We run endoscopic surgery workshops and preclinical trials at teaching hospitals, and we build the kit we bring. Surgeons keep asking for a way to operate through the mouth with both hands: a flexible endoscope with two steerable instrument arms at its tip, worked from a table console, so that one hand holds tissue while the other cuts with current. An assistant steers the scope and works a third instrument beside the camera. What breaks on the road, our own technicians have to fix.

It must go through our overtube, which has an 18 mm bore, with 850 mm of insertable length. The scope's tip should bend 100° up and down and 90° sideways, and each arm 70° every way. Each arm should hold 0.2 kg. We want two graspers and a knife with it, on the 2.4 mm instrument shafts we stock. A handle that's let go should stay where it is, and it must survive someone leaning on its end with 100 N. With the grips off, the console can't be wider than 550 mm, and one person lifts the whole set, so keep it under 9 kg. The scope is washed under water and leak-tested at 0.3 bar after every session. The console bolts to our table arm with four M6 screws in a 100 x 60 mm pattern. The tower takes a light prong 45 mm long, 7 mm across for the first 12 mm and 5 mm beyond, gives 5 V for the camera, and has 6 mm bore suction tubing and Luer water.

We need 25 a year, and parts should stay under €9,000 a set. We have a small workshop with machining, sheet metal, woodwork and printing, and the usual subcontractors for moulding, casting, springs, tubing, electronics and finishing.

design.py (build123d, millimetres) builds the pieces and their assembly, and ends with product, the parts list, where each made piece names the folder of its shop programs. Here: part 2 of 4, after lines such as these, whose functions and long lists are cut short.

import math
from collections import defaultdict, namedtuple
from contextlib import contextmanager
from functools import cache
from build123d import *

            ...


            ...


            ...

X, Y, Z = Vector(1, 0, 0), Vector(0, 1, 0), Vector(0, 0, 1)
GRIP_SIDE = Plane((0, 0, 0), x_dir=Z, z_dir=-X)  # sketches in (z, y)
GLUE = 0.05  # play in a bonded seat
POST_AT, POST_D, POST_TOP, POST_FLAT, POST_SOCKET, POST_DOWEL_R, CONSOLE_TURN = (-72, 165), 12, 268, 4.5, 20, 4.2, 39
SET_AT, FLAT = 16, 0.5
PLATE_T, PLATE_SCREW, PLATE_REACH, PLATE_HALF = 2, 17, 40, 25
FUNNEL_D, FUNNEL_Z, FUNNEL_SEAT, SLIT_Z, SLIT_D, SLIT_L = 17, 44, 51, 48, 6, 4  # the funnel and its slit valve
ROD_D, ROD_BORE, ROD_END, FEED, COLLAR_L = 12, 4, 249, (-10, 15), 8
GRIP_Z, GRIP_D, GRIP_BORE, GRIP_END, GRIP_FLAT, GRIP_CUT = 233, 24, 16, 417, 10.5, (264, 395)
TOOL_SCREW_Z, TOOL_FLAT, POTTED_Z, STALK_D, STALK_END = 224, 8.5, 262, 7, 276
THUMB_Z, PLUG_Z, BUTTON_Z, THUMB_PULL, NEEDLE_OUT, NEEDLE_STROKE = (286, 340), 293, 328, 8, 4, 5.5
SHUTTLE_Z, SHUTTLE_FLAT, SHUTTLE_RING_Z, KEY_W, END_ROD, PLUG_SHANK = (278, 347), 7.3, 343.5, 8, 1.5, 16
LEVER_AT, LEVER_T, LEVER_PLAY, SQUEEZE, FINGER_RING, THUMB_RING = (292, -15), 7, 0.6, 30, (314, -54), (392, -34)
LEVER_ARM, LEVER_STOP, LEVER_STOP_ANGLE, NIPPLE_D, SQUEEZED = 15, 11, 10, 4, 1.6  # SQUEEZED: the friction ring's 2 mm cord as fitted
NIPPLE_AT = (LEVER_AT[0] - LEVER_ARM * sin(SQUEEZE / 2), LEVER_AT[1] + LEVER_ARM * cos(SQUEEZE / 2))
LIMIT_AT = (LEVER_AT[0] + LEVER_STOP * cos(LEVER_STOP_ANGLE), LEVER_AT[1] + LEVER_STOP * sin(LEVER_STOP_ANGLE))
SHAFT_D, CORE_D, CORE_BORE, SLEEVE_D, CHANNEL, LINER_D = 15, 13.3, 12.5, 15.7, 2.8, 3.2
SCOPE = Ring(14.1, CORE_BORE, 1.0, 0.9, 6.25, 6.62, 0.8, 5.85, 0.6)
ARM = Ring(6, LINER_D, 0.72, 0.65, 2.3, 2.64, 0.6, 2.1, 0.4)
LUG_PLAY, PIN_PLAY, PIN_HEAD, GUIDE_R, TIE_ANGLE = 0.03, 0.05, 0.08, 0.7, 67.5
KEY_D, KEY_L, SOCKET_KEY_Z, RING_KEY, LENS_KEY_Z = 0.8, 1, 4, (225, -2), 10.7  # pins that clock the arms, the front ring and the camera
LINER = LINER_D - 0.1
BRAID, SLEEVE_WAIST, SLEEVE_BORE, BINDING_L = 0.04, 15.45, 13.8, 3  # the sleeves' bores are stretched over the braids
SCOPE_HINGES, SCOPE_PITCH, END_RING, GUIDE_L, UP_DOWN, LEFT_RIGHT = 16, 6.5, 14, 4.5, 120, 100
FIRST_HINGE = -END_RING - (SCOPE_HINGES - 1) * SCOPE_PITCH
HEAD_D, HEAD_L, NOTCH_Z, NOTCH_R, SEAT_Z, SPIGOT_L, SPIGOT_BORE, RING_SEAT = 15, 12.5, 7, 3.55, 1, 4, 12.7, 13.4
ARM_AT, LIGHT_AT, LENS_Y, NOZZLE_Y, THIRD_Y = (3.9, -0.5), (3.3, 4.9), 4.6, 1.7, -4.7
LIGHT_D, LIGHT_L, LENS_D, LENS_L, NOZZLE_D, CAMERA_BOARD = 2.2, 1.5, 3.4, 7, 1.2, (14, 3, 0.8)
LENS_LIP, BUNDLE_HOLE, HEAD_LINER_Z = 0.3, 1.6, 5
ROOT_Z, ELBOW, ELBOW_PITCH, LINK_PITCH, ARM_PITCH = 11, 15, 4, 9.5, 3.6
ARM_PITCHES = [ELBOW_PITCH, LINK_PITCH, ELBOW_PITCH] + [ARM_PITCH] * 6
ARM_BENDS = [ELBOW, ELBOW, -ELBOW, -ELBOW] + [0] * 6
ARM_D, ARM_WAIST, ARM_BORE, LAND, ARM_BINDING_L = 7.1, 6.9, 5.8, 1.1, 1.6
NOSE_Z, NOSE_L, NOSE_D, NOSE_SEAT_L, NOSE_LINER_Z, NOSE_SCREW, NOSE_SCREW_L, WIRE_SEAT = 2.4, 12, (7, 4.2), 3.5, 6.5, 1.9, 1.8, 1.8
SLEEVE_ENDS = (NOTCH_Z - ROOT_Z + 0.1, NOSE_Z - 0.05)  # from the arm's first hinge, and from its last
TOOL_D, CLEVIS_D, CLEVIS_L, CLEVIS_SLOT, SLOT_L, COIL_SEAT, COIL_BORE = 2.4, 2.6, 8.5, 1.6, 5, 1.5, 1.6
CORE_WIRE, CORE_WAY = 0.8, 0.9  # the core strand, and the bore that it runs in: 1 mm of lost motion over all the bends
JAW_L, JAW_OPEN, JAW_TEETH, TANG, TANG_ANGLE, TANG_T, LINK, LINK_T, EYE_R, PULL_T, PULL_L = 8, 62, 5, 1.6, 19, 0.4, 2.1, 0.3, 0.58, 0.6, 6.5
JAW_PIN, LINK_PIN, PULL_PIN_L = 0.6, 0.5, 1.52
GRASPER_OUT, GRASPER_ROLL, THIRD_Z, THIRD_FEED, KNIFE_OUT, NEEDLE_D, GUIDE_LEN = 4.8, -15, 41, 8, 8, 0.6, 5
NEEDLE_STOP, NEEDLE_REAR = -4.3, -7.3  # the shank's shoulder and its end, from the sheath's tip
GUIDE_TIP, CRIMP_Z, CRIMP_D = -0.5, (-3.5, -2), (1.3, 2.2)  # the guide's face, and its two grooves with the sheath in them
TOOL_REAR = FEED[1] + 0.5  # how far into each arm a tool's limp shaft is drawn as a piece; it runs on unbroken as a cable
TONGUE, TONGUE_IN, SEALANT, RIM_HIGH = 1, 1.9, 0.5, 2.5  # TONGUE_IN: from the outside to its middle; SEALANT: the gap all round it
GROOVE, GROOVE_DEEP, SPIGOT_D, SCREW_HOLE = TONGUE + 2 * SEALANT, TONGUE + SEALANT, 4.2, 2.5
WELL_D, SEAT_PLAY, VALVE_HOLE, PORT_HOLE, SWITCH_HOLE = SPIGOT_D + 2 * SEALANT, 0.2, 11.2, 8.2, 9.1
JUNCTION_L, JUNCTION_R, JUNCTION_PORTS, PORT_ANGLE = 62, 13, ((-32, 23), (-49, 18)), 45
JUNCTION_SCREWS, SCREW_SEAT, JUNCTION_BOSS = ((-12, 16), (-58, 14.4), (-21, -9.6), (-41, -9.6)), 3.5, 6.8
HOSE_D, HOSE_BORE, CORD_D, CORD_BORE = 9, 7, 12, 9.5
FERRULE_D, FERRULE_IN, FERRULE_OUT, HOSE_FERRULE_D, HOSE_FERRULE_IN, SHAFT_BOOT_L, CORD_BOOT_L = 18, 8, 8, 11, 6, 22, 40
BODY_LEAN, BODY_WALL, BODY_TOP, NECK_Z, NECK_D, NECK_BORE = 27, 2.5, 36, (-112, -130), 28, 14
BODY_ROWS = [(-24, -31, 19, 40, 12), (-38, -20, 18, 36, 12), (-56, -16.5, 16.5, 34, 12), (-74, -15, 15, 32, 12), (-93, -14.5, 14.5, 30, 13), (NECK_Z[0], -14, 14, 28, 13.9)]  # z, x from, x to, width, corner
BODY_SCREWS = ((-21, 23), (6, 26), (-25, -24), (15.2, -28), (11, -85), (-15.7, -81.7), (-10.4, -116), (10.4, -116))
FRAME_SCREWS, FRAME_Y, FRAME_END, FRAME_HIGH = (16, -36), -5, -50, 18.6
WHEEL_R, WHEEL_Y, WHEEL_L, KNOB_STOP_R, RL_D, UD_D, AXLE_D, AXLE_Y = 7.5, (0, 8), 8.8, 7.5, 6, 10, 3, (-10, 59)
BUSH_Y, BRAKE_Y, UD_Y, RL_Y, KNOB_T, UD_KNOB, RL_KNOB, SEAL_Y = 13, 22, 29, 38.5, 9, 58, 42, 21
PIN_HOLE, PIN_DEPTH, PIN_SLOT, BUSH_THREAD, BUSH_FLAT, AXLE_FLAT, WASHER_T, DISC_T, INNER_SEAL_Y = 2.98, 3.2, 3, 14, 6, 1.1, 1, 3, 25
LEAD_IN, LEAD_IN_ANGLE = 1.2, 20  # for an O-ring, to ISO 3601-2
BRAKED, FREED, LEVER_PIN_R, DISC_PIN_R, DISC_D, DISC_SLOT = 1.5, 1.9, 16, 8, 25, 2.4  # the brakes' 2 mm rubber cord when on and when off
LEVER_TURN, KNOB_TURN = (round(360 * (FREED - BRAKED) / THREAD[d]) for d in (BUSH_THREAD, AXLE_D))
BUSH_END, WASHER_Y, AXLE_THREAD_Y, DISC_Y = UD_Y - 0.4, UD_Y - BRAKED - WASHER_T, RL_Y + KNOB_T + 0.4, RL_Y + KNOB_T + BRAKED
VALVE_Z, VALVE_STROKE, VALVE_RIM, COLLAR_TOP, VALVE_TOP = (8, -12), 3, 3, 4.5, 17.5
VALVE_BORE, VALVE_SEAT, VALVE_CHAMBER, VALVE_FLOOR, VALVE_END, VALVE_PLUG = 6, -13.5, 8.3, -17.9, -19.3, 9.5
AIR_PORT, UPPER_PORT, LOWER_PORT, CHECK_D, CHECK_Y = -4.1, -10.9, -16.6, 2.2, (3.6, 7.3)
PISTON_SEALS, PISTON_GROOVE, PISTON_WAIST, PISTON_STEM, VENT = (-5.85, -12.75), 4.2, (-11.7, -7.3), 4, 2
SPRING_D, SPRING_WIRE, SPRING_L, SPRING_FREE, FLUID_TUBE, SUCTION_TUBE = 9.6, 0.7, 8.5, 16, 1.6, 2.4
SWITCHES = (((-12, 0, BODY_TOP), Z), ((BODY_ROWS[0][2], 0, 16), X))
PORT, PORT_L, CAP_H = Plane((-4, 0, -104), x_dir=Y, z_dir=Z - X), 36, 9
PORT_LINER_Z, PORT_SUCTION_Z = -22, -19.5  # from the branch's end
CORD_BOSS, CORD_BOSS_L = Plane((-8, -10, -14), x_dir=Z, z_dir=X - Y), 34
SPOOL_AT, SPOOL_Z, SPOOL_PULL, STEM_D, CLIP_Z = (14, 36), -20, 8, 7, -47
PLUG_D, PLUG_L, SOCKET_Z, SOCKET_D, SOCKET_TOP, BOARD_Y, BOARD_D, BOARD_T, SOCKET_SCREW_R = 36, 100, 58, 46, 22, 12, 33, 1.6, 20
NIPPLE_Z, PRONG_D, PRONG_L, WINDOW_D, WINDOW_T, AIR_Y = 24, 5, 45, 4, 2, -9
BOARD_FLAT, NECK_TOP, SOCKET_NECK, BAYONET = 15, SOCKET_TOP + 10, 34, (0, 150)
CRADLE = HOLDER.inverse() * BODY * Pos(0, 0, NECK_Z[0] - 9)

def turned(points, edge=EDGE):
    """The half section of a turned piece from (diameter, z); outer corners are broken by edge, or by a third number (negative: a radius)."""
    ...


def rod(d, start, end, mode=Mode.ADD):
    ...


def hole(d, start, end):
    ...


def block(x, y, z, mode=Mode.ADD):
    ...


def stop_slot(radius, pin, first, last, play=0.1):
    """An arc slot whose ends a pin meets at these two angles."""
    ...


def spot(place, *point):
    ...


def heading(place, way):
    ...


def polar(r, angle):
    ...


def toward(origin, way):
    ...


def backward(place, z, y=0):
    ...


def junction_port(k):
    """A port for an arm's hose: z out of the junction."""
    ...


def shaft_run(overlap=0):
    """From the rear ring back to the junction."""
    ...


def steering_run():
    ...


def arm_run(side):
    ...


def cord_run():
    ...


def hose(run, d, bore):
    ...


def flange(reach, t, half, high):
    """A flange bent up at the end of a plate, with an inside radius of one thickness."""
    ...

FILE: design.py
def finger_ring(centre, size, tilt, thick):
    with BuildPart() as part:
        with BuildSketch(GRIP_SIDE):
            with Locations(centre):
                SlotOverall(*size, rotation=tilt)
                SlotOverall(size[0] - 10, size[1] - 10, rotation=tilt, mode=Mode.SUBTRACT)
        extrude(amount=thick / 2, both=True)
        fillet([e for f in part.faces().filter_by(Axis.X) for e in f.edges()], 2)
    return part.part


def limb(points, width, thick):
    with BuildPart() as part:
        with BuildSketch(GRIP_SIDE):
            with BuildLine(mode=Mode.PRIVATE):
                arc = ThreePointArc(*points)
            SlotArc(arc, width)
        extrude(amount=thick / 2, both=True)
        fillet([e for f in part.faces().filter_by(Axis.X) for e in f.edges()], min(width, thick) / 4)
    return part.part


def make_forceps_grip():
    (pivot_z, pivot_y), (ring_z, ring_y) = LEVER_AT, FINGER_RING
    with BuildPart() as part:
        revolve(turned([(0, GRIP_Z), (23, GRIP_Z, -2), (23, ROD_END + 5, -2), (17, ROD_END + 7), (17, 284), (0, 284)]))
        add(limb([(262, 0), (282, 2), (300, -4)], 22, 15))
        add(limb([(pivot_z - 8, pivot_y), (pivot_z + 2, pivot_y - 0.5), LIMIT_AT], 12, 14.6))
        add(limb([(283, -8), (290, -22), (ring_z - 13, ring_y + 23)], 13, 14))
        add(finger_ring(FINGER_RING, (50, 30), 105, 12))
        add(limb([(ring_z + 5, ring_y - 22), (ring_z + 10, ring_y - 30), (ring_z + 21, ring_y - 33)], 5.5, 9))
        hole(GRIP_BORE + 0.1, (0, 0, GRIP_Z), (0, 0, ROD_END + 4))
        hole(STALK_D + 0.6, (0, 0, GRIP_Z), (0, 0, STALK_END + 1))
        hole(2.5, (-10, *NIPPLE_AT[::-1]), (10, *NIPPLE_AT[::-1]))  # for the key of the nipple's screws
        hole(4, (0, 0, GRIP_Z), (0, 0, pivot_z))
        with BuildSketch(GRIP_SIDE.offset(LEVER_T / 2)), Locations(LEVER_AT):
            Polygon((-9, -6.5), (2, -7), (20, -13.5), (30, -13.5), (30, 30), (-9, 30), align=None)
        extrude(amount=-LEVER_T - LEVER_PLAY, mode=Mode.SUBTRACT)
        for z, y in (LEVER_AT, LIMIT_AT):
            hole(3 + 2 * GLUE, (-10, y, z), (10, y, z))
    return part.part


def make_thumb_lever():
    """Pulls the wire 7.8 mm: 1 is lost motion, 1.9 shuts the jaws, and the rest stretches it to 70 N, which is 4 N at their tips."""
    (pivot_z, pivot_y), (ring_z, ring_y), (nipple_z, nipple_y) = LEVER_AT, THUMB_RING, NIPPLE_AT
    with BuildPart() as part:
        with BuildSketch(GRIP_SIDE):
            SlotCenterPoint((Vector(LEVER_AT) + Vector(NIPPLE_AT)) / 2, NIPPLE_AT, 8)
            with Locations(LEVER_AT):
                Circle(5)
                Polygon((0, -5), (28, 0), (28, 12), (14, 17), (0, 10), align=None)
        extrude(amount=LEVER_T / 2, both=True)
        add(limb([(pivot_z + 29, pivot_y + 6.2), (348, -11), (ring_z - 19, ring_y + 13)], 14, 10))
        add(finger_ring(THUMB_RING, (40, 32), 135, 13))
        hole(3.3, (-5, pivot_y, pivot_z), (5, pivot_y, pivot_z))
        hole(7.6, (LEVER_T / 2 + LEVER_PLAY - SQUEEZED, pivot_y, pivot_z), (5, pivot_y, pivot_z))  # for the friction ring
        extrude(GRIP_SIDE * Pos(*LEVER_AT) * stop_slot(LEVER_STOP, 3, LEVER_STOP_ANGLE, LEVER_STOP_ANGLE + SQUEEZE + 4, 0.2), 5, both=True, mode=Mode.SUBTRACT)
        hole(NIPPLE_D + 0.3, (-5, nipple_y, nipple_z), (5, nipple_y, nipple_z))  # for the end rod's nipple, with a slit in which the rod swings
        block((-END_ROD / 2 - 0.3, END_ROD / 2 + 0.3), (nipple_y - 4, nipple_y + 5), (nipple_z - 5, nipple_z + 5), Mode.SUBTRACT)
    return part.part


def make_rod_nipple():
    """Two set screws clamp the end rod of the grasper's wire in it"""
    half = LEVER_T / 2 - 0.1
    with BuildPart() as part:
        revolve(turned([(2, -half, 0), (NIPPLE_D, -half), (NIPPLE_D, half), (2, half, 0)], 0.2))
        hole(END_ROD + 0.1, -NIPPLE_D * X, NIPPLE_D * X)
    return part.part


# ---- Rings of the bending section and the arms

def lug(ring):
    side = ring.lug * tan(22.5)
    with BuildSketch() as outline:
        Polygon((-ring.lug, -ring.face - 0.2), (ring.lug, -ring.face - 0.2), (ring.lug, side), (side, ring.lug), (-side, ring.lug), (-ring.lug, side), align=None)
    return outline.sketch


def inner_lugs(ring):
    """Two lugs that point to the rear, on a pin axis along x at z = 0."""
    for way in (X, -X):
        extrude(Plane(way * ring.inner, x_dir=way.cross(Z), z_dir=way) * lug(ring), ring.split - ring.inner)
    hole(ring.pin + PIN_PLAY, X * -ring.d, X * ring.d)


def outer_lugs(ring, z, axis):
    """Two lugs that point forward and lap the next ring's; the pins' sunk heads seat in them."""
    for way in (axis, -axis):
        extrude(Plane(way * (ring.split + LUG_PLAY) + Z * z, x_dir=Z.cross(way), z_dir=way) * lug(ring), 1)
    rod(ring.d, Z * -30, Z * 30, Mode.INTERSECT)
    hole(ring.pin, Z * z - axis * ring.d, Z * z + axis * ring.d)
    for way in (axis, -axis):
        add(Solid.make_cone(ring.pin / 2, ring.pin / 2 + 0.2, 0.2, Plane(Z * z + way * (ring.d / 2 - PIN_PLAY - PIN_HEAD), z_dir=way)), mode=Mode.SUBTRACT)


def scope_section():
    """The wall of a scope ring, with a wire guide at each quarter."""
    with BuildSketch() as section:
        Circle(SCOPE.d / 2)
        Circle(SCOPE.bore / 2, mode=Mode.SUBTRACT)
        with PolarLocations(SCOPE.wire_r + 0.2, 4):
            SlotOverall(2 * GUIDE_R + 0.4, 2 * GUIDE_R)
        with PolarLocations(SCOPE.wire_r, 4):
            Circle(SCOPE.wire_hole / 2, mode=Mode.SUBTRACT)
    return section.sketch


def arm_section(elbow=False):
    """Four holes for the steering wires and four for the elbow's; in the elbow a ninth takes the tie that limits it."""
    with BuildSketch() as section:
        Circle(ARM.d / 2)
        Circle(ARM.bore / 2, mode=Mode.SUBTRACT)
        with Locations(*(polar(ARM.wire_r, angle) for angle in [*range(0, 360, 45)] + [TIE_ANGLE] * elbow)):
            Circle(ARM.wire_hole / 2, mode=Mode.SUBTRACT)
    return section.sketch


def jointed_ring(ring, section, pitch, axis):
    with BuildPart() as part:
        extrude(Pos(0, 0, ring.face) * section, pitch - 2 * ring.face)
        inner_lugs(ring)
        outer_lugs(ring, pitch, axis)
    return part.part


def make_scope_ring(): return jointed_ring(SCOPE, scope_section(), SCOPE_PITCH, Y)
def make_arm_ring(): return jointed_ring(ARM, arm_section(), ARM_PITCH, Y)
def make_elbow_ring(): return jointed_ring(ARM, arm_section(elbow=True), ELBOW_PITCH, X)
def make_elbow_link(): return jointed_ring(ARM, arm_section(elbow=True), LINK_PITCH, X)


def make_rear_ring():
    """Takes the shaft's core; the steering sheaths end against its guides."""
    with BuildPart() as part:
        extrude(Pos(0, 0, -END_RING) * scope_section(), END_RING - SCOPE.face)
        hole(CORE_D + GLUE, Z * -END_RING, Z * (-SCOPE.face - GUIDE_L))
        outer_lugs(SCOPE, 0, X)
    return part.part


def make_front_ring():
    """Takes the head; the steering wires are brazed in its guides."""
    with BuildPart() as part:
        extrude(Pos(0, 0, SCOPE.face) * scope_section(), END_RING - SCOPE.face)
        hole(RING_SEAT, Z * END_RING, Z * (SCOPE.face + GUIDE_L))
        hole(KEY_D, Z * (END_RING + RING_KEY[1]), (*polar(SCOPE.d, RING_KEY[0] - 90), END_RING + RING_KEY[1]))
        inner_lugs(SCOPE)
    return part.part


def make_arm_socket():
    """The arm's sheaths end against the web at its front."""
    with BuildPart() as part:
        extrude(Pos(0, 0, SEAT_Z - ROOT_Z) * arm_section(elbow=True), ROOT_Z - SEAT_Z - ARM.face)
        hole(5.1, Z * -ROOT_Z, Z * -3)
        hole(KEY_D, Z * (SOCKET_KEY_Z - ROOT_Z), (0, -ARM.d, SOCKET_KEY_Z - ROOT_Z))
        outer_lugs(ARM, 0, X)
    return part.part


def make_nose_ring():
    end = NOSE_Z + NOSE_SEAT_L
    with BuildPart() as part:
        revolve(turned([(ARM.bore, ARM.face), (ARM.d, ARM.face), (ARM.d, end, 0.15), (ARM.bore, end)], 0))
        with Locations(Z * ARM.face), PolarLocations(ARM.wire_r, 4):  # the four wires are brazed in these
            Cylinder(ARM.wire_hole / 2, 2 * WIRE_SEAT, mode=Mode.SUBTRACT)
        inner_lugs(ARM)
        hole(1.6, Z * (NOSE_Z + NOSE_SCREW), (ARM.d, 0, NOSE_Z + NOSE_SCREW))
    return part.part


def make_nose():
    """The channel's liner is bonded in its seat, so that no fluid reaches the rings."""
    with BuildPart() as part:
        revolve(turned([(ARM.d + GLUE, 0, 0), (NOSE_D[0], 0, 0.15), (NOSE_D[0], NOSE_SEAT_L), (NOSE_D[1], NOSE_L, -0.3), (CHANNEL, NOSE_L, 0.1), (CHANNEL, NOSE_LINER_Z, 0), (LINER + GLUE, NOSE_LINER_Z), (LINER + GLUE, NOSE_SEAT_L, 0), (ARM.d + GLUE, NOSE_SEAT_L)]))
        hole(1.7, Z * NOSE_SCREW, (NOSE_D[0], 0, NOSE_SCREW))
    return part.part


@cache
def spine():
    """The arm's hinges from its root on, each turned as the ring that follows it; outward is -y."""
    places = [Rot(ARM_BENDS[0], 0, 0)]
    for pitch, bend in zip(ARM_PITCHES, ARM_BENDS[1:]):
        places.append(places[-1] * Pos(0, 0, pitch) * Rot(bend, 0, 0))
    return places


def along_arm(d, lead=0):
    """A round bar that follows the arm's rings, as far as its sleeve reaches."""
    corners = [Z * (SLEEVE_ENDS[0] - lead), *(place.position for place in spine()[:4]), spot(spine()[-1], 0, 0, SLEEVE_ENDS[1])]
    with BuildPart() as part:
        with BuildSketch(Plane(corners[0])):
            Circle(d / 2)
        sweep(path=Wire.make_polygon(corners, close=False), transition=Transition.RIGHT)
    return part.part


def make_arm_braid():
    """Keeps the rubber out of the hinges' gaps; its ends are bonded to the end rings"""
    with BuildPart() as part:
        add(along_arm(ARM.d + 0.02 + 2 * BRAID))
        add(along_arm(ARM.d + 0.02), mode=Mode.SUBTRACT)
    return part.part


def make_arm_sleeve():
    """In one length from head to nose: full over each ring, drawn in at each hinge and under the two bindings."""
    stations = [(Pos(0, 0, z), ARM_WAIST) for z in (SLEEVE_ENDS[0], -LAND)]
    for place, bend, end in zip(spine(), ARM_BENDS, [pitch - LAND for pitch in ARM_PITCHES[:3]] + [ARM_PITCH - LAND]):
        stations += [(place * Rot(-bend / 2, 0, 0), ARM_WAIST), (place * Pos(0, 0, LAND), ARM_D), (place * Pos(0, 0, end), ARM_D)]
    ribs = [(d, k * ARM_PITCH + z) for k in range(1, 7) for d, z in ((ARM_D, -LAND), (ARM_WAIST, 0), (ARM_D, LAND))][:-1]
    end = 6 * ARM_PITCH + SLEEVE_ENDS[1]
    with BuildPart() as part:  # silicone fills a thinner wall than fluororubber
        add(Solid.make_loft([Wire.make_circle(d / 2, Plane(place)) for place, d in stations], ruled=True))
        revolve(spine()[3] * turned([(0, ribs[0][1]), *ribs, (ARM_WAIST, end), (0, end)], 0), Axis(spine()[3].position, Z))
        add(along_arm(ARM_BORE), mode=Mode.SUBTRACT)
    return part.part


def make_scope_sleeve():
    rear = FIRST_HINGE - END_RING
    outside = [(SLEEVE_WAIST, rear), (SLEEVE_WAIST, rear + 2 * BINDING_L), (SLEEVE_D, rear + 2 * BINDING_L + 1)]
    for k in range(SCOPE_HINGES):
        z = FIRST_HINGE + k * SCOPE_PITCH
        outside += [(SLEEVE_D, z - 2.2), (SLEEVE_WAIST, z), (SLEEVE_D, z + 2.2)]
    outside += [(SLEEVE_D, -BINDING_L - 1.4), (SLEEVE_WAIST, -BINDING_L - 0.4), (SLEEVE_WAIST, 0)]
    with BuildPart() as part:
        revolve(turned(outside + [(SLEEVE_BORE, 0), (SLEEVE_BORE, rear)], 0))
    return part.part


def make_seam_binding():
    """Wound over the end of the bending section's sleeve and of the shaft's jacket; z = 0 is their seam."""
    with BuildPart() as part:
        revolve(turned([(SHAFT_D, -2 * BINDING_L), (SHAFT_D + 0.2, -2 * BINDING_L), (SLEEVE_D, -BINDING_L), (SLEEVE_D, 2 * BINDING_L), (SLEEVE_WAIST, 2 * BINDING_L), (SLEEVE_WAIST, 0), (SHAFT_D, 0)], 0))
    return part.part


def make_scope_braid(): return tube(SCOPE.d + 0.02 + 2 * BRAID, SCOPE.d + 0.02, FIRST_HINGE - END_RING, 0)
def make_head_binding(): return tube(SLEEVE_D, SLEEVE_WAIST, -BINDING_L, 0)
def make_arm_binding(): return tube(ARM_D - 0.02, ARM_WAIST, 0, ARM_BINDING_L)


# ---- Head

def head_bores():
    """The bores that are drilled from the face: x, y, diameter, and the z at which each ends."""
    lights = [(s * LIGHT_AT[0], LIGHT_AT[1], d, z) for s in (-1, 1) for d, z in ((LIGHT_D + GLUE, HEAD_L - LIGHT_L), (BUNDLE_HOLE, SEAT_Z))]
    return [(0, LENS_Y, LENS_D - 0.4, SEAT_Z), (0, NOZZLE_Y, NOZZLE_D + GLUE, SEAT_Z), (0, THIRD_Y, CHANNEL, SEAT_Z), *lights]


def head_keys():
    """The pins that clock the two arm sockets, the camera and the front ring: z of each place points outward from the pin's inner end."""
    outward = Vector(polar(1, RING_KEY[0]))
    sockets = [toward((s * (HEAD_D / 2 - KEY_L - 0.05), ARM_AT[1], SOCKET_KEY_Z), X * s) for s in (1, -1)]
    return sockets + [toward((0, LENS_Y + LENS_D / 2 - 0.4, LENS_KEY_Z), Y), toward(outward * (SCOPE.d / 2 - KEY_L - 0.02) + Z * RING_KEY[1], outward)]


def head_blank():
    with BuildPart() as part:
        revolve(turned([(0, SEAT_Z + 0.5), (SPIGOT_BORE, SEAT_Z + 0.5), (SPIGOT_BORE, -SPIGOT_L, 0), (RING_SEAT - GLUE, -SPIGOT_L, 0.1), (RING_SEAT - GLUE, 0), (HEAD_D, 0, 0.1), (HEAD_D, HEAD_L, -0.4), (0, HEAD_L)]))
    return part.part


def make_head():
    with BuildPart() as part:
        add(head_blank())
        for side in (-1, 1):
            with BuildSketch(Plane.XY.offset(NOTCH_Z)):
                with Locations((side * (ARM_AT[0] + 5), ARM_AT[1])):
                    SlotCenterToCenter(10, 2 * NOTCH_R)
            extrude(amount=HEAD_L, mode=Mode.SUBTRACT)
            hole(ARM.d + GLUE, (side * ARM_AT[0], ARM_AT[1], SEAT_Z), (side * ARM_AT[0], ARM_AT[1], NOTCH_Z))
        for x, y, d, z in head_bores():
            hole(d, (x, y, z), (x, y, HEAD_L))
        for y, d, z in ((LENS_Y, LENS_D + GLUE, HEAD_L - LENS_LIP), (THIRD_Y, LINER + GLUE, HEAD_LINER_Z)):  # the camera and the liner go in from the rear
            hole(d, (0, y, SEAT_Z), (0, y, z))
        for place in head_keys():
            hole(KEY_D, place.position, spot(place, 0, 0, 3))
    return part.part


def make_nozzle():
    """Blows air and water up across the lens; z = 0 is the head's face."""
    with BuildPart() as part:
        revolve(turned([(0, 1.2), (1.8, 1.2, -0.4), (1.8, 0, 0), (NOZZLE_D, 0), (NOZZLE_D, -3, 0), (0.5, -3, 0), (0.5, 0.8), (0, 0.8)]))
        hole(0.4, (0, 0, 0.55), (0, 2, 0.55))
    return part.part


def make_camera_board():
    with BuildPart() as part:
        Box(*CAMERA_BOARD, align=(Align.MIN, Align.CENTER, Align.MIN))
    return part.part


# ---- Tools

def pull_pin_z(opening):
    """Where the pull rod's pin lies when each jaw stands open by this angle."""
    return -TANG * cos(TANG_ANGLE + opening) - math.sqrt(LINK ** 2 - (TANG * sin(TANG_ANGLE + opening)) ** 2)


JAW_PULL = pull_pin_z(JAW_OPEN) - pull_pin_z(0)
TANG_END = (-TANG * cos(TANG_ANGLE), -TANG * sin(TANG_ANGLE))
TANG_X, LINK_X, JAW_HUB = 0.02, 0.46, 0.65

TOOTH_Z, TOOTH_PITCH, TOOTH_DEPTH, JAW_BACK, JAW_ROOT, JAW_WIDEST, HOOK_Z = 2.7, 1, 0.4, 0.95, 1.85, 5, 7.1


def make_clevis():
    with BuildPart() as part:
        revolve(turned([(CORE_WAY, -CLEVIS_L - COIL_SEAT), (COIL_BORE - GLUE, -CLEVIS_L - COIL_SEAT), (COIL_BORE - GLUE, -CLEVIS_L), (CLEVIS_D, -CLEVIS_L), (CLEVIS_D, 0.1), (2, 0.75), (CORE_WAY, 0.75)], 0))
        block((-CLEVIS_SLOT / 2, CLEVIS_SLOT / 2), (-2, 2), (-SLOT_L, 2), Mode.SUBTRACT)
        hole(JAW_PIN, X * -2, X * 2)
    return part.part


def jaw_blank():
    with BuildPart() as part:
        revolve(turned([(0, TANG_END[0] - EYE_R), (TOOL_D, TANG_END[0] - EYE_R), (TOOL_D, JAW_L, -1), (0, JAW_L)], 0))
    return part.part


def make_jaw():
    """The upper jaw, closed: its teeth face -y; its tang, and the hook at its tip, lie on the +x side."""
    with BuildPart() as part:
        block((-TOOL_D, TOOL_D), (0, TOOL_D), (JAW_ROOT, JAW_L))
        with BuildSketch(GRIP_SIDE):
            for k in range(JAW_TEETH):
                z = TOOTH_Z + k * TOOTH_PITCH
                Polygon((z - TOOTH_DEPTH, 0), (z + TOOTH_DEPTH, 0), (z, TOOTH_DEPTH), align=None)
        extrude(amount=2, both=True, mode=Mode.SUBTRACT)
        with BuildSketch(GRIP_SIDE.offset(-TANG_X)):
            SlotCenterPoint(Vector(TANG_END) / 2, TANG_END, 2 * EYE_R)
        extrude(amount=-TANG_T)
        with BuildSketch(GRIP_SIDE.offset(-TANG_X)):
            Circle(JAW_HUB)
            Polygon((0, 0), (JAW_ROOT, 0), (JAW_ROOT, JAW_BACK), (0, JAW_HUB), align=None)
        extrude(amount=TANG_X - LINK_X - LINK_T)
        with BuildSketch(GRIP_SIDE.offset(-TANG_X)):
            Polygon((HOOK_Z + 0.1, 0), (JAW_L - 0.5, -0.7), (JAW_L, -0.7), (JAW_L, 0), align=None)
        extrude(amount=-TOOL_D / 2)
        block((-TOOL_D, TANG_X), (-TOOL_D, TOOL_D), (HOOK_Z, JAW_L), Mode.SUBTRACT)
        with BuildSketch(Plane.XZ):  # it widens from the root like a spoon
            for s in (-1, 1):
                Polygon(*[(s * CLEVIS_SLOT / 2, JAW_ROOT), (s * TOOL_D, JAW_ROOT), (s * (TOOL_D / 2 + 0.02), JAW_WIDEST)][::s], align=None)
        extrude(amount=TOOL_D, both=True, mode=Mode.SUBTRACT)
        add(jaw_blank(), mode=Mode.INTERSECT)
        hole(JAW_PIN + PIN_PLAY, -X, X)
        hole(LINK_PIN, (-1, *TANG_END[::-1]), (1, *TANG_END[::-1]))
    return part.part


def make_jaw_link():
    with BuildPart() as part:
        with BuildSketch():
            SlotCenterPoint((LINK / 2, 0), (0, 0), 2 * EYE_R)
            with Locations((0, 0), (LINK, 0)):
                Circle((LINK_PIN + PIN_PLAY) / 2, mode=Mode.SUBTRACT)
        extrude(amount=LINK_T)
    return part.part


def make_pull_rod():
    with BuildPart() as part:
        with BuildSketch():
            Circle(EYE_R)
            Rectangle(PULL_L, 0.6, align=(Align.MAX, Align.CENTER))
            Circle(LINK_PIN / 2, mode=Mode.SUBTRACT)
        extrude(amount=PULL_T)
    return part.part


def tube(d, bore, start, end):
    with BuildPart() as part:
        rod(d, Z * start, Z * end)
        if bore:
            hole(bore, Z * start, Z * end)
    return part.part


def hinge_pin(ring):
    """With a lead-in, and a sunk head that stops it in the outer lug"""
    top = ring.d / 2 - ring.inner - PIN_PLAY
    with BuildPart() as part:
        revolve(turned([(0, 0), (ring.pin, 0, 0.06), (ring.pin, top - PIN_HEAD), (ring.pin + 2 * PIN_HEAD, top), (0, top)], 0))
    return part.part


# Pins and needle are of hard-drawn wire.
def make_scope_pin(): return hinge_pin(SCOPE)
def make_arm_pin(): return hinge_pin(ARM)
def make_key_pin(): return tube(KEY_D - GLUE, 0, 0, KEY_L)
def make_jaw_pin(): return tube(JAW_PIN, 0, 0, CLEVIS_D - 0.1)
def make_tang_pin(): return tube(LINK_PIN, 0, 0, LINK_X + LINK_T - TANG_X)
def make_pull_pin(): return tube(LINK_PIN, 0, 0, PULL_PIN_L)


def make_needle():
    """Its shank is welded to the core strand. The slide drives the shoulder against the guide, which sets the depth of cut."""
    with BuildPart() as part:
        revolve(turned([(0, NEEDLE_REAR), (CORE_WIRE, NEEDLE_REAR), (CORE_WIRE, NEEDLE_STOP), (NEEDLE_D, NEEDLE_STOP), (NEEDLE_D, NEEDLE_OUT), (0, NEEDLE_OUT)], 0))
    return part.part


def make_needle_guide():
    """Welded to the knife's steel coil; the insulating sheath is crimped into its two grooves."""
    bore, d, rear = NEEDLE_D + 0.05, COIL_BORE - GLUE, GUIDE_TIP - GUIDE_LEN
    grooves = [p for z in CRIMP_Z for p in seal_groove(d, CRIMP_D[0], z, 1)]
    with BuildPart() as part:
        revolve(turned([(bore, NEEDLE_STOP), (CORE_WAY, NEEDLE_STOP), (CORE_WAY, rear), (d, rear), *grooves, (d, GUIDE_TIP), (bore, GUIDE_TIP)], 0))
    return part.part


def make_knife_sheath():
    """The tip of one tube that runs on unbroken to the grip; it is crimped hot onto the needle's guide."""
    rear = -TOOL_REAR - KNIFE_OUT
    inside, outside = ([(d, rear), *(p for z in CRIMP_Z for p in seal_groove(d, waist, z, 0.9)), (d, 0)] for d, waist in zip((COIL_BORE, TOOL_D), CRIMP_D))
    with BuildPart() as part:
        revolve(turned(outside + inside[::-1], 0))
    return part.part


def make_forceps_stem():
    """The handle of the third channel's forceps, with its thumb ring"""
    with BuildPart() as part:
        rod(STEM_D, Z * 8, Z * (CLIP_Z - 10))
        with Locations(Pos(0, 0, CLIP_Z - 21) * Rot(90, 0, 0)):
            Torus(12, 2.5)
        hole(TOOL_D + 0.2, Z * 8, Z * 0)
        hole(1.5, Z * 0, Z * SPOOL_Z)
        with BuildSketch(Plane.XZ):
            with Locations((0, SPOOL_Z - SPOOL_PULL / 2)):
                SlotOverall(SPOOL_PULL + 3, 3.3, rotation=90)
        extrude(amount=STEM_D, both=True, mode=Mode.SUBTRACT)
    return part.part


def make_forceps_spool():
    with BuildPart() as part:
        revolve(turned([(STEM_D + 0.4, -12), (22, -12), (22, -9, 0), (14, -9), (14, 9), (22, 9, 0), (22, 12), (STEM_D + 0.4, 12)]))
        hole(3 + 2 * GLUE, Y * -8, Y * 8)
    return part.part


# ---- Shaft, hoses and junction

def make_shaft_jacket(): return hose(shaft_run(), SHAFT_D, CORE_D + GLUE)
def make_shaft_core(): return hose(shaft_run(END_RING - SCOPE.face - GUIDE_L - 0.5), CORE_D, CORE_BORE)
def make_steering_hose(): return hose(steering_run(), SHAFT_D, CORE_BORE)
def make_left_hose(): return hose(arm_run(-1), HOSE_D, HOSE_BORE)
def make_right_hose(): return hose(arm_run(1), HOSE_D, HOSE_BORE)
def make_cord(): return hose(cord_run(), CORD_D, CORD_BORE)


def ferrule(d, hose_d, bore, inside, outside):
    """Bonded on a hose's end; z = 0 is the face of the housing that holds its flange."""
    with BuildPart() as part:
        revolve(turned([(bore, -inside), (d + 3, -inside), (d + 3, 2 - inside), (d, 2 - inside), (d, outside), (hose_d + GLUE, outside), (hose_d + GLUE, 2 - inside), (bore, 2 - inside, 0)], 0.2))
    return part.part


def seat_channel(place, d, mode):
    rod(d + 2 * SEALANT, spot(place, 0, 0, GROOVE / 2 - TONGUE_IN), spot(place, 0, 0, -GROOVE / 2 - TONGUE_IN), mode)


def sealed_seat(place, d, depth):
    """A seat in the seam, with a channel that leads the groove's sealant round what lies in it; z = 0 is the shell's outside"""
    hole(d, spot(place, 0, 0, 1), spot(place, 0, 0, -depth))
    seat_channel(place, d, Mode.SUBTRACT)


def ferrule_seat(place, d, inside, bore):
    """A shaft ferrule's flange lies between flats, which carry the shaft's twist."""
    sealed_seat(place, d + SEAT_PLAY, inside)
    with BuildSketch(Plane(place).offset(2.1 - inside)) as groove:
        Circle(d / 2 + 1.7)
        if d == FERRULE_D:
            Rectangle(d + 0.3, 2 * d, mode=Mode.INTERSECT)
    extrude(groove.sketch, -2.2, mode=Mode.SUBTRACT)
    hole(bore, place.position, spot(place, 0, 0, -inside - 9))


def make_shaft_ferrule():
    with BuildPart() as part:
        add(ferrule(FERRULE_D, SHAFT_D, CORE_BORE, FERRULE_IN, FERRULE_OUT))
        Box(FERRULE_D + 0.1, 2 * FERRULE_D, 2 * FERRULE_D, mode=Mode.INTERSECT)
    return part.part


def make_hose_ferrule(): return ferrule(HOSE_FERRULE_D, HOSE_D, HOSE_BORE, HOSE_FERRULE_IN, 3)


def strain_boot(d, seat, hose_d, length):
    with BuildPart() as part:
        revolve(turned([(seat, 0), (d, 0), (d, 8), (hose_d + 2.4, length), (hose_d, length), (hose_d, FERRULE_OUT + 0.2), (seat, FERRULE_OUT + 0.2)], 0))
    return part.part


def make_shaft_boot(): return strain_boot(22, FERRULE_D, SHAFT_D, SHAFT_BOOT_L)
def make_cord_boot(): return strain_boot(21, 16, CORD_D, CORD_BOOT_L)


def seam_face(shell, plane):
    """A shell's section in the plane where its halves meet, as a flat sketch."""
    return plane.to_local_coords(section(shell, plane, mode=Mode.PRIVATE))


def seam_band(outline, width):
    """A closed band that follows a shell's outline along the middle of the tongue."""
    with BuildSketch() as band:
        for side, mode in ((1, Mode.ADD), (-1, Mode.SUBTRACT)):
            add(Face(outline.face().outer_wire().offset_2d(side * width / 2 - TONGUE_IN)), mode=mode)
    return band.sketch


def seam_rim(outline, plane):
    """Taken out of a shell's hollow, it thickens the wall behind the groove"""
    extrude(plane * seam_band(outline, 2 * TONGUE_IN), RIM_HIGH, both=True, mode=Mode.SUBTRACT)


def shell_half(shell, outline, plane, near):
    """Parts a shell: a tongue runs all round the near half from seat to seat, and its groove round the far one"""
    tongue = seam_band(outline, TONGUE) & seam_face(shell, plane)
    split(bisect_by=plane, keep=Keep.TOP if near else Keep.BOTTOM)
    if near:
        extrude(plane * tongue, TONGUE, dir=-plane.z_dir)
    else:
        extrude(plane * seam_band(outline, GROOVE), GROOVE_DEEP, dir=-plane.z_dir, mode=Mode.SUBTRACT)


def shell_screws(places, near):
    """Clearance and a sunk seat for the head in the near half, a pilot hole in the far one; z of each place points to the near side.
    Each screw passes through a spigot in a well of sealant, which shuts its hole off from the inside."""
    for place in places:
        if near:
            rod(SPIGOT_D, place.position, spot(place, 0, 0, -TONGUE))
            hole(SCREW_HOLE, spot(place, 0, 0, -TONGUE), spot(place, 0, 0, SCREW_SEAT))
            hole(4.8, spot(place, 0, 0, SCREW_SEAT), spot(place, 0, 0, 25))
        else:
            hole(WELL_D, place.position, spot(place, 0, 0, -GROOVE_DEEP))
            revolve(place * turned([(0, 0), (1.7, 0), (1.7, -5.4), (0.5, -6.6), (0, -6.6)], 0), Axis(place.position, heading(place, Z)), mode=Mode.SUBTRACT)


def seam_sealant(outline, plane, screws, seats):
    """One unbroken bead: it fills the groove round the tongue and the wells round the spigots, and rings each piece that passes the seam"""
    with BuildPart() as part:
        for width, d, depth, mode in ((GROOVE, WELL_D, GROOVE_DEEP, Mode.ADD), (TONGUE, SPIGOT_D, TONGUE, Mode.SUBTRACT)):
            extrude(plane * seam_band(outline, width), depth, dir=-plane.z_dir, mode=mode)
            for place in screws:
                rod(d, place.position, spot(place, 0, 0, -depth), mode)
        for place in screws:
            hole(SCREW_HOLE, place.position, spot(place, 0, 0, -GROOVE_DEEP))
        for place, d, piece in seats:
            seat_channel(place, d, Mode.ADD)
            hole(d - SEALANT, place.position, spot(place, 0, 0, -2 * TONGUE_IN))
            add(place * piece, mode=Mode.SUBTRACT)
    return part.part


def make_screw_sealant():
    """In the well of a boss that stands clear of the groove"""
    with BuildPart() as part:
        revolve(turned([(SCREW_HOLE, -GROOVE_DEEP), (WELL_D, -GROOVE_DEEP), (WELL_D, 0), (SPIGOT_D, 0), (SPIGOT_D, -TONGUE), (SCREW_HOLE, -TONGUE)], 0))
    return part.part


def junction_screws():
    return [toward((0, y, z), X) for z, y in JUNCTION_SCREWS]


@cache
def junction_blank():
    ports = [junction_port(k) for k in (0, 1)]
    crown = [(p.Z, p.Y) for place, y in zip(2 * ports[:1] + 2 * ports[1:], (-8.5, 6, -9.5, 0)) for p in [spot(place, 0, y, 0)]]
    with BuildPart() as part:
        rod(2 * JUNCTION_R, Z * 0, Z * -JUNCTION_L)
        with BuildSketch(GRIP_SIDE):
            Polygon((0, 0), (0, 15), *crown, (-JUNCTION_L, crown[-1][1]), (-JUNCTION_L, 0), align=None)
        wedge = extrude(amount=JUNCTION_R - 3, both=True, mode=Mode.PRIVATE)
        add(wedge.fillet(1.5, wedge.edges()))
        for place in ports:
            hole(HOSE_FERRULE_D + SEAT_PLAY, place.position, spot(place, 0, 0, 15))
    return part.part


def junction_half(near):
    ports, outline = [junction_port(k) for k in (0, 1)], seam_face(junction_blank(), Plane.YZ)
    with BuildPart() as part:
        add(junction_blank())
        with BuildPart(mode=Mode.SUBTRACT):
            rod(2 * JUNCTION_R - 6, Z * (-FERRULE_IN - 2), Z * (FERRULE_IN + 2 - JUNCTION_L))
            seam_rim(outline, Plane.YZ)
            for place in junction_screws()[2:]:
                hole(JUNCTION_BOSS, spot(place, 0, 0, -JUNCTION_R), spot(place, 0, 0, JUNCTION_R))
        for place in (Pos(), backward(Pos(), -JUNCTION_L)):
            ferrule_seat(place, FERRULE_D, FERRULE_IN, FERRULE_D - 2)
        for place in ports:
            ferrule_seat(place, HOSE_FERRULE_D, HOSE_FERRULE_IN, HOSE_FERRULE_D - 2)
            hole(HOSE_FERRULE_D - 2, place.position, spot(place, 0, 0, -28))
        shell_half(part.part, outline, Plane.YZ, near)
        shell_screws(junction_screws(), near)
    return part.part


def make_junction_near(): return junction_half(True)
def make_junction_far(): return junction_half(False)


def make_junction_sealant():
    seats = [(place, FERRULE_D + SEAT_PLAY, make_shaft_ferrule()) for place in (Pos(), backward(Pos(), -JUNCTION_L))]
    seats += [(junction_port(k), HOSE_FERRULE_D + SEAT_PLAY, make_hose_ferrule()) for k in (0, 1)]
    return seam_sealant(seam_face(junction_blank(), Plane.YZ), Plane.YZ, junction_screws(), seats)


# ---- Steering body

KNOB_AXIS = Plane((0, 0, 0), x_dir=X, z_dir=Y).location  # z along the knobs' axis, y down the grip


@cache
def steering_body(inset):
    sections = []
    for z, x0, x1, width, corner in BODY_ROWS:
        with BuildSketch(Plane.XY.offset(z)) as section:
            with Locations(((x0 + x1) / 2, 0)):
                RectangleRounded(x1 - x0 - 2 * inset, width - 2 * inset, corner - inset)
        sections.append(section.sketch)
    with BuildPart() as part:
        extrude(sections[0], BODY_TOP - inset - BODY_ROWS[0][0])
        fillet(part.faces().sort_by(Axis.Z)[-1].edges(), 7 - inset)
        loft(sections)
    return part.part


def body_screws():
    return [toward((x, 0, z), -Y) for x, z in BODY_SCREWS]


def valve_place(z):
    return Plane((BODY_ROWS[0][1], 0, z), x_dir=Z, z_dir=-X).location


@cache
def body_blank():
    with BuildPart() as part:
        add(steering_body(0))
        rod(NECK_D - 0.4, Z * (NECK_Z[0] + 1), Z * NECK_Z[1])
        rod(22, spot(PORT.location, 0, 0, 6), spot(PORT.location, 0, 0, PORT_L))
    return part.part


def body_half(near):
    half_width, outline = BODY_ROWS[0][3] / 2, seam_face(body_blank(), Plane.XZ)
    with BuildPart() as part:
        add(body_blank())
        if near:
            rod(22, spot(CORD_BOSS.location, 0, 0, 3), spot(CORD_BOSS.location, 0, 0, CORD_BOSS_L))
        with BuildPart(mode=Mode.SUBTRACT):
            add(steering_body(BODY_WALL))
            seam_rim(outline, Plane.XZ)
            for x, z in BODY_SCREWS[:5]:
                hole(7, (x, -half_width, z), (x, half_width, z))
        ferrule_seat(backward(Pos(), NECK_Z[1]), FERRULE_D, FERRULE_IN, NECK_BORE)
        hole(NECK_BORE, Z * NECK_Z[1], Z * (NECK_Z[0] + 1))
        sealed_seat(PORT.location * Pos(0, 0, PORT_L), PORT_HOLE, PORT_L - 8)
        hole(11.4, spot(PORT.location, 0, 0, PORT_L - 8.1), spot(PORT.location, 0, 0, PORT_L - 5.9))
        hole(SUCTION_TUBE + 2.6, spot(PORT.location, 0, 0, PORT_L + PORT_SUCTION_Z), spot(PORT.location, 0, -10, PORT_L + PORT_SUCTION_Z))
        for z in VALVE_Z:
            sealed_seat(valve_place(z), VALVE_HOLE, 6)
            hole(14.4, spot(valve_place(z), 0, 0, -BODY_WALL), spot(valve_place(z), 0, 0, -6))  # clears the rim for the cylinder's inner flange
        for at, way in SWITCHES:
            sealed_seat(toward(at, way), SWITCH_HOLE, 6)
        shell_half(part.part, outline, Plane.XZ, near)
        shell_screws(body_screws(), near)
        if near:
            hole(14.2, spot(CORD_BOSS.location, 0, 0, 5), spot(CORD_BOSS.location, 0, 0, CORD_BOSS_L))
        else:
            hole(16.2, Y * 10, Y * 25)
            hole(22.4, Y * 10, Y * (half_width - BODY_WALL))
            for width, y, height, mode in ((6.6, half_width - 4, 2, Mode.ADD), (3, half_width - 2.3, 3, Mode.SUBTRACT)):  # the groove whose ends stop the brake lever
                extrude(KNOB_AXIS * Pos(0, 0, y) * stop_slot(LEVER_PIN_R, width, -90 - LEVER_TURN, -90, 0.2), height, dir=Y, mode=mode)
            for z in FRAME_SCREWS:
                rod(9, (0, FRAME_Y, z), (0, half_width - 2.4 - 1.4 * (z < 0), z))
                hole(1.7, (0, FRAME_Y, z), (0, FRAME_Y + 9, z))
    return part.part


def make_body_near(): return body_half(True)
def make_body_far(): return body_half(False)


def make_body_sealant():
    seats = [(backward(Pos(), NECK_Z[1]), FERRULE_D + SEAT_PLAY, make_shaft_ferrule()), (PORT.location * Pos(0, 0, PORT_L), PORT_HOLE, make_port())]
    seats += [(valve_place(z), VALVE_HOLE, make_suction_cylinder()) for z in VALVE_Z]
    seats += [(toward(at, way), SWITCH_HOLE, make_switch()) for at, way in SWITCHES]
    return seam_sealant(seam_face(body_blank(), Plane.XZ), Plane.XZ, body_screws()[2:], seats)


def steering_frame_flat(reach):
    with BuildSketch() as outline:
        with Locations((0, (reach - FRAME_SCREWS[0] - 4) / 2)):
            Rectangle(2 * WHEEL_R + 8, reach + FRAME_SCREWS[0] + 4)
        fillet(outline.vertices().group_by(Axis.Y)[0], 6)
        add(stop_slot(KNOB_STOP_R, 3, -90 - LEFT_RIGHT, LEFT_RIGHT - 90), mode=Mode.SUBTRACT)
        with Locations(*((0, -z) for z in FRAME_SCREWS)):
            Circle(1.25, mode=Mode.SUBTRACT)
    return outline.sketch


def make_steering_frame():
    """Carries the knobs' axle and the four adjusters"""
    with BuildPart() as part:
        extrude(steering_frame_flat(-FRAME_END - PLATE_T), PLATE_T)
        add(flange(-FRAME_END, PLATE_T, WHEEL_R + 4, FRAME_HIGH))
        hole(AXLE_D, Z * 0, Z * PLATE_T)
        for x in (-WHEEL_R, WHEEL_R):
            for y in WHEEL_Y:
                hole(4, (x, -FRAME_END, y - FRAME_Y + PLATE_T), (x, PLATE_T - FRAME_END, y - FRAME_Y + PLATE_T))
    return part.part


def make_knob_axle():
    with BuildPart() as part:
        revolve(turned([(0, AXLE_Y[0]), (AXLE_D, AXLE_Y[0]), (AXLE_D, AXLE_Y[1]), (0, AXLE_Y[1])], 0.35))
        block((-AXLE_D, AXLE_D), (AXLE_FLAT, AXLE_D), (AXLE_THREAD_Y, AXLE_Y[1]), Mode.SUBTRACT)
    return part.part


def seal_groove(d, floor, y, width):
    return [(d, y - width / 2, 0), (floor, y - width / 2), (floor, y + width / 2), (d, y + width / 2, 0)]


def knob_shaft(bore, d, start, groove, knob, pin_face, seal, mouth=(), lead_in=()):
    """A wire wheel with its hollow shaft, a flat for the knob, and holes for the stop pin and the wires' nipple."""
    end, face = knob + KNOB_T, start + WHEEL_L * pin_face
    with BuildPart() as part:
        revolve(turned([*(lead_in or [(bore, start)]), (20, start), *seal_groove(20, 2 * WHEEL_R - 0.5, groove, 1.5), (20, start + WHEEL_L), (d, start + WHEEL_L), *seal, (d, end), *(mouth or [(bore, end, 0)])], 0.2))
        block((-d, d), (d / 2 - FLAT, d), (knob + 2, end - 2), Mode.SUBTRACT)
        hole(PIN_HOLE, (0, -KNOB_STOP_R, face), (0, -KNOB_STOP_R, face + (-PIN_DEPTH if pin_face else PIN_DEPTH)))
        hole(2, (0, 10, groove), (0, 5.2, groove))
    return part.part


def make_rl_shaft():
    bore, end = AXLE_D + 0.1, RL_Y + KNOB_T
    return knob_shaft(bore, RL_D, FRAME_Y + 0.1, WHEEL_Y[0], RL_Y, 0, seal_groove(RL_D, 5, INNER_SEAL_Y, 1), [(4.7, end, 0), (4.7, end - 1.3), (bore, end - 1.3, 0)])


def make_ud_shaft():
    bore, start = RL_D + 0.1, BUSH_Y - 0.1 - WHEEL_L
    cone = [(bore, start + LEAD_IN, 0), (bore + 2 * LEAD_IN * tan(LEAD_IN_ANGLE), start, 0)]  # leads the inner shaft's O-ring in unhurt
    return knob_shaft(bore, UD_D, start, WHEEL_Y[1], UD_Y, 1, seal_groove(UD_D, 8.5, SEAL_Y, 1.5), lead_in=cone)


def make_knob_bush():
    inside = BODY_ROWS[0][3] / 2 - BODY_WALL
    with BuildPart() as part:
        revolve(turned([(UD_D + 0.06, BUSH_Y), (22, BUSH_Y), (22, inside), (16, inside), (16, inside + BODY_WALL), (BUSH_THREAD, inside + BODY_WALL), (BUSH_THREAD, BUSH_END, 0.6), (UD_D + 0.06, BUSH_END)]))
        extrude(Pos(0, 0, BUSH_Y) * stop_slot(KNOB_STOP_R, 3, -90 - UP_DOWN, UP_DOWN - 90), PIN_SLOT, mode=Mode.SUBTRACT)
        block((-BUSH_THREAD, BUSH_THREAD), (BUSH_FLAT, BUSH_THREAD), (WASHER_Y - 0.8, BUSH_END), Mode.SUBTRACT)
    return part.part


def make_brake_lever():
    """Screws along the bush, and presses a washer and a rubber ring against the up/down knob"""
    with BuildPart() as part:
        with BuildSketch(Plane.XY.offset(BRAKE_Y)) as outline:
            Circle(13)
            SlotCenterPoint((0, -16), (0, -32), 9)
            fillet(outline.vertices().filter_by(lambda v: -14 < v.Y < -10), 4)
            Circle(BUSH_THREAD / 2, mode=Mode.SUBTRACT)
        extrude(amount=WASHER_Y - BRAKE_Y)
        hole(3, (0, -LEVER_PIN_R, BRAKE_Y), (0, -LEVER_PIN_R, WASHER_Y))
    return part.part


def keyed_hole(d, flat):
    with BuildSketch() as outline:
        Circle(d / 2)
        split(bisect_by=Plane.ZX.offset(flat), keep=Keep.BOTTOM)
    return outline.sketch


def make_brake_washer():
    """Keyed to the bush, so that the knob's turning doesn't work the lever"""
    with BuildPart() as part:
        with BuildSketch():
            Circle(11)
            add(keyed_hole(BUSH_THREAD + 0.3, BUSH_FLAT + 0.15), mode=Mode.SUBTRACT)
        extrude(amount=WASHER_T)
    return part.part


def make_brake_disc():
    """Keyed to the axle; its spigot centres the rubber ring and shuts in the axle's seal, and its slot stops the brake knob"""
    with BuildPart() as part:
        revolve(turned([(0, 0.6 - BRAKED), (20, 0.6 - BRAKED, 0.2), (20, 0), (DISC_D, 0), (DISC_D, DISC_T), (0, DISC_T)]))
        extrude(Pos(0, 0, DISC_T - DISC_SLOT) * stop_slot(DISC_PIN_R, 3, 0, KNOB_TURN), DISC_SLOT, dir=Z, mode=Mode.SUBTRACT)
        extrude(keyed_hole(AXLE_D + 0.1, AXLE_FLAT + 0.05), DISC_T, both=True, mode=Mode.SUBTRACT)
    return part.part


def lobed_knob(d, lobes, bore):
    scoop = 0.19 * d
    with BuildPart() as part:
        with BuildSketch() as outline:
            Circle(d / 2)
            with PolarLocations(d / 2 + 0.35 * scoop, lobes, 90):
                Circle(scoop, mode=Mode.SUBTRACT)
            fillet(outline.vertices(), 2.5)
            Circle(bore / 2, mode=Mode.SUBTRACT)
        extrude(amount=KNOB_T)
        hole(3, Z * (KNOB_T / 2), (0, bore / 2 + 8, KNOB_T / 2))
        hole(3.4, (0, bore / 2 + 8, KNOB_T / 2), (0, d / 2, KNOB_T / 2))
    return part.part


def make_ud_knob(): return lobed_knob(UD_KNOB, 6, UD_D)
def make_rl_knob(): return lobed_knob(RL_KNOB, 5, RL_D)


def make_brake_knob():
    """Screws along the fixed axle, and presses the disc and a rubber ring against the left/right knob"""
    with BuildPart() as part:
        revolve(turned([(AXLE_D, 0, 0), (8, 0, 0), (8, 0.3), (DISC_D, 0.3), (DISC_D, 7, -2), (AXLE_D, 7, 0)]))
        hole(3, X * DISC_PIN_R, (DISC_PIN_R, 0, 7))
    return part.part


def valve_cylinder(tube_d):
    """A tube is bonded in each port. The lower one opens into a chamber below the bore, whose cone leads the piston's seal back in"""
    wall = -BODY_WALL - 0.1
    with BuildPart() as part:
        revolve(turned([(VALVE_PLUG, VALVE_END, 0), (11, VALVE_END, 0.2), (11, -6), (14, -6), (14, wall, 0), (11, wall), (11, 0.1), (14, 0.1, 0), (14, 1, 0), (11, 1), (11, 2), (13, 2, 0), (13, VALVE_RIM), (VALVE_BORE, VALVE_RIM), (VALVE_BORE, VALVE_SEAT), (VALVE_CHAMBER, VALVE_SEAT - 2), (VALVE_CHAMBER, VALVE_FLOOR, 0), (VALVE_PLUG, VALVE_FLOOR)]))
        for y, z in ((8, UPPER_PORT), (-8, LOWER_PORT)):
            hole(tube_d + GLUE, Z * z, (0, y, z))
    return part.part


def make_air_water_cylinder():
    """The air's outlet holds a check valve, so that nothing runs back from the patient"""
    with BuildPart() as part:
        add(valve_cylinder(FLUID_TUBE))
        hole(FLUID_TUBE + GLUE, (0, -8, AIR_PORT), (0, 8, AIR_PORT))
        hole(CHECK_D + GLUE, (0, CHECK_Y[0], AIR_PORT), (0, 8, AIR_PORT))
    return part.part


def make_suction_cylinder(): return valve_cylinder(SUCTION_TUBE)
def make_valve_plug(): return tube(VALVE_PLUG - GLUE, 0, VALVE_END, VALVE_FLOOR)


def make_valve_piston():
    """At rest its upper waist lets the air out through the vent, or, with a finger on that, on to the nozzle, and its lower seal parts the
    water or suction ports. Pressed in, it shuts the air off, and that seal leaves the bore"""
    d, end, (low, high) = VALVE_BORE - 0.03, PISTON_SEALS[1] - 1.3, PISTON_WAIST
    waists = [(PISTON_STEM, AIR_PORT, 1.6), (PISTON_STEM, (low + high) / 2, high - low)]
    grooves = sorted(waists + [(PISTON_GROOVE, y, 1.3) for y in PISTON_SEALS], key=lambda groove: groove[1])
    with BuildPart() as part:
        revolve(turned([(0, end), (d, end), *(p for groove in grooves for p in seal_groove(d, *groove)), (d, VALVE_RIM, 0.1), (PISTON_STEM, VALVE_RIM), (PISTON_STEM, VALVE_TOP - 1.5), (VENT, VALVE_TOP - 1.5, 0), (VENT, AIR_PORT - 0.9), (0, AIR_PORT - 0.9)], 0.2))
        hole(1.5, (0, -4, AIR_PORT), (0, 4, AIR_PORT))
    return part.part


def make_valve_collar():
    """Snaps over the cylinder's rim, so that the valve pulls out whole for cleaning."""
    with BuildPart() as part:
        revolve(turned([(11, 1), (15.5, 1), (15.5, COLLAR_TOP, -0.8), (PISTON_STEM + 0.3, COLLAR_TOP), (PISTON_STEM + 0.3, VALVE_RIM), (13, VALVE_RIM), (13, 2), (11, 2)], 0))
    return part.part


def make_valve_button():
    low, seat = COLLAR_TOP + VALVE_STROKE, COLLAR_TOP + SPRING_L
    with BuildPart() as part:
        revolve(turned([(VENT, VALVE_TOP, 0), (13, VALVE_TOP, -2), (13, low), (10, low), (10, seat), (PISTON_STEM + GLUE, seat, 0), (PISTON_STEM + GLUE, VALVE_TOP - 1.5), (VENT, VALVE_TOP - 1.5, 0)]))
    return part.part


def make_valve_spring(): return tube(SPRING_D, SPRING_D - 2 * SPRING_WIRE, 0, SPRING_L)


def make_port():
    """The third channel's mouth, with seats for the liner and the slit valve, and a side hole for the suction line; z = 0 is the branch's end."""
    with BuildPart() as part:
        revolve(turned([(LINER + GLUE, -26, 0), (8, -26), (8, -8), (11, -8), (11, -6), (8, -6), (8, 3), (9.5, 3, 0), (9.5, 5), (SLIT_D + GLUE, 5), (SLIT_D + GLUE, 5 - SLIT_L), (CHANNEL, 5 - SLIT_L, 0), (CHANNEL, PORT_LINER_Z, 0), (LINER + GLUE, PORT_LINER_Z)]))
        hole(SUCTION_TUBE + GLUE, Z * PORT_SUCTION_Z, (0, -5, PORT_SUCTION_Z))
    return part.part


def make_port_cap():
    with BuildPart() as part:
        revolve(turned([(8, 0.2), (14, 0.2), (14, 6), (17, 6, -0.6), (17, CAP_H, -1.2), (TOOL_D - 0.3, CAP_H), (TOOL_D - 0.3, 6.5), (7, 5), (9.5, 5), (9.5, 3), (8, 3)], 0))
    return part.part


def make_cord_ferrule():
    with BuildPart() as part:
        revolve(turned([(CORD_D + GLUE, -8), (14, -8), (14, 0), (23, 0), (23, 2), (16, 2), (16, 10), (CORD_D + GLUE, 10)], 0.2))
    return part.part

def make_holder():
    """Sits on the post and cradles the steering body's neck; the hose goes in through the gap"""
    ring = CRADLE.position
    clip = ring + Vector(*SPOOL_AT)
    with BuildPart() as part:
        rod(24, Z * -POST_SOCKET, Z * 4)
        rod(NECK_D + 12, spot(CRADLE, 0, 0, -8), spot(CRADLE, 0, 0, 8))
        with BuildSketch(Plane.XY.offset(ring.Z - 5)):
            SlotCenterPoint((ring.X / 2, ring.Y / 2), (0, 0), 16)
        extrude(amount=-4)
        with BuildSketch(Plane.XY.offset(ring.Z - 5)):
            SlotCenterPoint((ring.X / 2, ring.Y / 2), (0, 0), 16)
            SlotCenterPoint(((ring.X + clip.X) / 2, (ring.Y + clip.Y) / 2), (clip.X, clip.Y), 14)
        extrude(amount=10)
        extrude(Rot(0, 0, -90) * keyed_hole(POST_D + 0.3, POST_FLAT + 0.15), -POST_SOCKET, mode=Mode.SUBTRACT)
        hole(NECK_D, spot(CRADLE, 0, 0, -20), spot(CRADLE, 0, 0, 20))
        hole(NECK_D + 4, spot(CRADLE, 0, 0, 8), spot(CRADLE, 0, 0, 25))
        add(CRADLE * Solid.make_box(20, SHAFT_D + 1, 30, Plane((-25, -8, -15))), mode=Mode.SUBTRACT)
        hole(STEM_D, clip - Z * 6, clip + Z * 6)
        with BuildSketch(Plane(clip, x_dir=SPOOL_AT + (0,), z_dir=Z)):  # two jaws spring over the forceps' stem
            Rectangle(10, STEM_D - 1, align=(Align.MIN, Align.CENTER))
            SlotCenterPoint((-6, 0), (0, 0), 5)
        extrude(amount=6, both=True, mode=Mode.SUBTRACT)
        for place, r in holder_screws():
            hole(3.3, place.position, spot(place, 0, 0, r + 3))
            hole(4, spot(place, 0, 0, r + 1.8), spot(place, 0, 0, r + 8))
    return part.part


def holder_screws():
    """The holder's two thumb screws: a place on the axis of what each clamps, and its radius."""
    return [(toward(Z * -13, X), POST_FLAT), (CRADLE * toward(Z * 0, X), NECK_D / 2 - 0.2)]


# ---- Connector

SOCKET = Plane((0, 0, SOCKET_Z), x_dir=X, z_dir=Y).location


def socket_screws():
    return [SOCKET * Rot(0, 0, a) * Pos(SOCKET_SCREW_R, 0, SOCKET_TOP) for a in (30, 150, 270)]


def connector_ports():
    """Five round the shell, and the pipe that takes the light source's pump air."""
    ways = {name: Vector(polar(1, angle)) for name, angle in (("suction", 0), ("leak test", 45), ("earth", 90), ("bottle air", 135), ("water", 180))}
    return {name: toward(way * (PLUG_D / 2 - 0.5) + Z * NIPPLE_Z, way) for name, way in ways.items()} | {"pump air": Pos(0, AIR_Y, PLUG_L + 3)}


def make_connector_shell():
    with BuildPart() as part:
        revolve(turned([(0, 0), (24, 0), (PLUG_D, 12, -6), (PLUG_D, PLUG_L - 10), (PLUG_D, PLUG_L), (0, PLUG_L)], 0.5))
        rod(SOCKET_D, spot(SOCKET, 0, 0, -PLUG_D / 2 + 0.3), spot(SOCKET, 0, 0, SOCKET_TOP))
        revolve(turned([(0, 0), (14.2, 0), (14.2, 9), (PLUG_D - 6, 16), (PLUG_D - 6, PLUG_L), (0, PLUG_L)], 0), mode=Mode.SUBTRACT)
        hole(BOARD_D + 0.6, spot(SOCKET, 0, 0, BOARD_Y + BOARD_T - 0.2), spot(SOCKET, 0, 0, SOCKET_TOP))
        extrude(SOCKET * Pos(0, 0, BOARD_Y) * keyed_hole(BOARD_D + 0.6, BOARD_FLAT + 0.3), BOARD_T, dir=Y, mode=Mode.SUBTRACT)
        hole(BOARD_D - 4, spot(SOCKET, 0, 0, -8), spot(SOCKET, 0, 0, BOARD_Y))
        for place in socket_screws():
            hole(1.7, place.position, spot(place, 0, 0, -6))
        for place in list(connector_ports().values())[:-1]:
            hole(4.1, spot(place, 0, 0, -5), spot(place, 0, 0, 1))
            hole(7.5, place.position, spot(place, 0, 0, 2))
    return part.part


def bayonet_pins():
    """Unevenly spaced, so that the processor's plug locks on in one position only."""
    return [Rot(0, 0, angle) * toward((SOCKET_NECK / 2 - 6.05, 0, NECK_TOP - 4), X) for angle in BAYONET]
